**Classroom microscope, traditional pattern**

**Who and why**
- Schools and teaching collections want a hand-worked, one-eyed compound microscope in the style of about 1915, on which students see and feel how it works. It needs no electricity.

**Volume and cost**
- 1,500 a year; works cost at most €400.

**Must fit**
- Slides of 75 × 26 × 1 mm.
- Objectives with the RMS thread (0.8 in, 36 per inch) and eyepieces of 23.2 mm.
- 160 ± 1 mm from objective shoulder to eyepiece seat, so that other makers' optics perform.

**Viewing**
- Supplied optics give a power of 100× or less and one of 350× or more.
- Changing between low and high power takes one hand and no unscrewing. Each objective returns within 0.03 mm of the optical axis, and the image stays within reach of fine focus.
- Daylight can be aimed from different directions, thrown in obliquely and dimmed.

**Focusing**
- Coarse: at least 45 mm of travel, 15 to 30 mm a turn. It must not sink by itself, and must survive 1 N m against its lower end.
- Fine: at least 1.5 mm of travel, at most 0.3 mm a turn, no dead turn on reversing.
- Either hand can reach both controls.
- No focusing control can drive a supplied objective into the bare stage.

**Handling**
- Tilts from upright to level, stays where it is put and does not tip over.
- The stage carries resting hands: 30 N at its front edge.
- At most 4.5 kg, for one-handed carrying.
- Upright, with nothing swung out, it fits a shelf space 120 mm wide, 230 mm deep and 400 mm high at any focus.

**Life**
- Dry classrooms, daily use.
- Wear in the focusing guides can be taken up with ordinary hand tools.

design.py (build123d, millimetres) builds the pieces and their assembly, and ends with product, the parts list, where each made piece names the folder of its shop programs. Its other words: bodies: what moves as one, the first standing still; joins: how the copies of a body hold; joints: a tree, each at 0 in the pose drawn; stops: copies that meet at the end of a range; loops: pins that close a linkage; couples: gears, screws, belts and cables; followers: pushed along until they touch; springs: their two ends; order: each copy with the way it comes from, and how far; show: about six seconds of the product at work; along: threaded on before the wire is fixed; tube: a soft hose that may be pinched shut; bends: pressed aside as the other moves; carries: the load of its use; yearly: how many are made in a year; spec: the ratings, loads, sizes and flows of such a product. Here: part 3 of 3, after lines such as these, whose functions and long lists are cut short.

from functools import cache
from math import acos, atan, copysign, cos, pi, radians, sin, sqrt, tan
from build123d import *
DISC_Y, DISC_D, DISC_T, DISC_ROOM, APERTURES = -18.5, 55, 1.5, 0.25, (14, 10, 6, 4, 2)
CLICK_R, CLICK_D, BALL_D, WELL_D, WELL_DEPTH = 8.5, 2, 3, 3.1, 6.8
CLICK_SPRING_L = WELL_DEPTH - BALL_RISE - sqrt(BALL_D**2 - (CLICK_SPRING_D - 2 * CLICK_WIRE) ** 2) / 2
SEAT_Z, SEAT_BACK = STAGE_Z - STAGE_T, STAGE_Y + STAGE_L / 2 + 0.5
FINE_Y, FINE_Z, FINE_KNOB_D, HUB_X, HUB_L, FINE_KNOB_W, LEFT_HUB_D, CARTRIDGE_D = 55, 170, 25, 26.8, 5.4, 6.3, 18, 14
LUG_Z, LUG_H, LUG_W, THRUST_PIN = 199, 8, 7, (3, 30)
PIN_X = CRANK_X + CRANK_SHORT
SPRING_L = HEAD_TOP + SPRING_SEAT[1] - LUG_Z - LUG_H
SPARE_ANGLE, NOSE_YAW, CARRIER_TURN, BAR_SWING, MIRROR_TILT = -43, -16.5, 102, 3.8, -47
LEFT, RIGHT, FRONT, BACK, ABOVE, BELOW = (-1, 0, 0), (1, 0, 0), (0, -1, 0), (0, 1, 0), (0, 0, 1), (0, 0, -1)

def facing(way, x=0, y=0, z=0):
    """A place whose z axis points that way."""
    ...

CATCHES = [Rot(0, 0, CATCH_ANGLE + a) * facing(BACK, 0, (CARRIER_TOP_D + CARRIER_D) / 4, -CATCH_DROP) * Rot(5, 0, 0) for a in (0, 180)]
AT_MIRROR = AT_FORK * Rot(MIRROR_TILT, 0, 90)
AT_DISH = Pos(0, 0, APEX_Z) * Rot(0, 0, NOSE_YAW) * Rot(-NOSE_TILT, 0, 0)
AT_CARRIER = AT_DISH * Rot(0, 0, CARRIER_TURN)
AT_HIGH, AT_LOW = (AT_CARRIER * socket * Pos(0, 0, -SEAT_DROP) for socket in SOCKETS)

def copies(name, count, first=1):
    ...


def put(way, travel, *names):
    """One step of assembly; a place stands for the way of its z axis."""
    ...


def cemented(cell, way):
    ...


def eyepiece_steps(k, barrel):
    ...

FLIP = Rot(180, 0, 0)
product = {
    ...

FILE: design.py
    "springs": [
        {"copy": "Return spring-1", "from": ["arm", [PIN_X, FINE_Y, LUG_Z + LUG_H + SPRING_L]], "to": ["slide", [PIN_X, FINE_Y, LUG_Z + LUG_H]]},
        {"copy": "Click spring-1", "from": ["arm", [0, DISC_Y - CLICK_R, SEAT_Z + WELL_DEPTH]],
         "to": ["ball", [0, DISC_Y - CLICK_R, SEAT_Z + WELL_DEPTH - CLICK_SPRING_L]]},
    ],
    "order": [
        {"put": ["Foot-1"]},
        {"group": "mirror", "steps": [{"put": ["Plane mirror-1"]}, put(AT_MIRROR, 10, "Mirror pad-1"), put(AT_MIRROR, 10, "Concave mirror-1"),
                                      put(AT_MIRROR * FLIP, 12, "Mirror rim-1")]},  # the three are laid in the rim, and its lip is then rolled
        {"group": "lighting", "steps": [
            {"put": ["Mirror fork-1"]}, put(BACK, 10, "Swing bar-1"), put(BACK, 10, "Wave washer-2"), put(BACK, 12, "Fork rivet-1"),
            put(FRONT, 40, "@mirror"), *[put(way, 8, f"{piece}-{k}") for k, way in ((1, LEFT), (2, RIGHT)) for piece in ("Lock washer", "Mirror screw")]]},
        {"group": "cartridge", "steps": [{"put": ["Cartridge-1"]}, put(ABOVE, 20, "Travelling nut-1"), put(RIGHT, 70, "Fine shaft-1")]},

        {"group": "limb", "steps": [
            {"put": ["Arm-1"]}, put(FRONT, 30, "Stage-1"), put(BELOW, 25, *copies("Stage screw", 4)),
            put(ABOVE, 10, *copies("Stage clip", 2)), put(ABOVE, 10, *copies("Clip screw", 2)),
            *[put(BELOW, 12, f"{piece}-1") for piece in ("Click spring", "Click ball", "Aperture disc", "Disc screw")],
            put(BELOW, 30, "@lighting"), put(FRONT, 8, "Wave washer-1"), put(FRONT, 12, "Pivot screw-1"),
            put(LEFT, 5, "Friction washer-1"), put(RIGHT, 5, "Friction washer-2")]},
        {"group": "hinge pin", "steps": [{"put": ["Hinge pin-1"]}, put(BELOW, 10, "Key pin-1")]},
        put(ABOVE, 100, "@limb"), put(LEFT, 65, "@hinge pin"), put(RIGHT, 15, "Nut washer-1"), put(RIGHT, 15, "Hinge nut-1"),
        put(RIGHT, 60, "@cartridge"), put(BELOW, 8, "Set screw-3"), put(LEFT, 30, "Cartridge collar-1"), put(LEFT, 20, "Knob washer-1"),
        put(LEFT, 20, "Left fine knob-1"), put(RIGHT, 20, "Right fine knob-1"), put(LEFT, 8, "End screw-1"), put(RIGHT, 8, "End screw-2"),
        put(BACK, 12, *copies("Set screw", 2)),
        {"put": ["Bell crank-1"], "path": [[0, 0, 6], [0, -25, 0]]}, put(FRONT, 25, "Crank pivot-1"),
        {"group": "slide", "steps": [
            {"put": ["Fine slide-1"]}, put(ABOVE, 45, "Thrust pin-1"), {"put": ["Pinion-1"], "path": [[0, 6, 0], [45, 0, 0]]},
            {"put": ["Friction block-1"], "path": [[0, 6, 0], [30, 0, 0]]}, put(BACK, 11, *copies("Drag spring", 4)), put(BACK, 11, *copies("Block screw", 4)),
            put(ABOVE, 75, "Gib-2"), put(LEFT, 8, *copies("Gib screw", 3, 4)),
            put(LEFT, 15, "Coarse knob-1"), put(RIGHT, 15, "Coarse knob-2"), put(ABOVE, 12, *copies("Cross pin", 2))]},
        put(ABOVE, 80, "@slide"), put(ABOVE, 80, "Gib-1"), put(LEFT, 8, *copies("Gib screw", 3)), put(LEFT, 5, *copies("Gib nut", 3)),
        put(ABOVE, 35, "Return spring-1"), put(ABOVE, 15, "Cover-1"), put(ABOVE, 10, *copies("Cover screw", 2)),
        {"group": "carrier", "steps": [{"put": ["Carrier-1"]}, *[put(AT_CARRIER * at, 5, name) for at, name in zip(CATCHES, copies("Catch", 2))]]},
        {"group": "dish", "steps": [{"put": ["Nosepiece dish-1"]}, put(AT_DISH * facing(BACK), 10, "Detent leaf-1"),
                                    put(AT_DISH * facing(BACK), 8, *copies("Leaf screw", 2))]},
        {"group": "tube", "steps": [
            {"put": ["Body tube-1"]}, put(BELOW, 10, "Tube nose-1"), put(BACK, 10, "Rib-1"), put(BACK, 15, *copies("Rib screw", 3)),
            put(BACK, 10, "Rack-1"), put(BACK, 15, *copies("Rack screw", 2)),
            put(ABOVE, 10, "Eyepiece holder-1"), put(ABOVE, 10, "Collar-1"), put(ABOVE, 10, "Eyepiece tube-1"),
            put(BELOW, 15, "@dish"), put(BELOW, 25, "Nipple-1"), *[put(AT_DISH * FLIP, 20, name) for name in ("@carrier", "Carrier spring-1", "Centre screw-1")]]},
        put(ABOVE, 70, "@tube"), put(LEFT, 5, *copies("Gib nut", 3, 4)), put(RIGHT, 12, "Stop screw-1"),
        cemented("High front cell-1", AT_HIGH), cemented("Lens cell-1", AT_HIGH), cemented("Low front cell-1", AT_LOW), cemented("Lens cell-2", AT_LOW),
        {"group": "high power", "steps": [
            {"put": ["High barrel-1"]}, *[put(AT_HIGH, 30, name) for name in ("@High front cell-1", "@Lens cell-1", "Lens spacer-1", "High mount-1")]]},
        {"group": "low power", "steps": [
            {"put": ["Low barrel-1"]}, *[put(AT_LOW, 30, name) for name in ("@Low front cell-1", "Lens spacer-2", "@Lens cell-2", "Low mount-1")]]},
        put(AT_HIGH * FLIP, 10, "@high power"), put(AT_LOW * FLIP, 10, "@low power"),
        *eyepiece_steps(1, "Eyepiece barrel-1"), *eyepiece_steps(2, "Spare barrel-1"),
    ],
    "carries": [{"on": ["Stage-1"], "newtons": 30}],  # two hands that rest on the stage
    "spec": {"size": [104, 198, 352], "grams": 3980, "loads": [{"joint": "coarse", "newton_metres": 1}, {"joint": "fine", "newton_metres": 0.6}],
             "work": [{"drive": "coarse", "by": "finger", "out": "rack", "travel": 50}, {"drive": "fine", "by": "finger", "out": "lift", "travel": 2}]},
    "show": [
        {"move": {"swing": -BAR_SWING, "fork": BAR_SWING, "mirror": 45 - MIRROR_TILT, "nosepiece": 180 - CARRIER_TURN}, "seconds": 1.2},
        {"move": {"coarse": -662, "aperture": 360 / len(APERTURES)}, "seconds": 1.6},
        {"move": {"tilt": 45}, "seconds": 1.2},
        {"move": {"nosepiece": -CARRIER_TURN}, "seconds": 1.2},
        {"move": {"fine": -1080}, "seconds": 1.2},
    ],
}
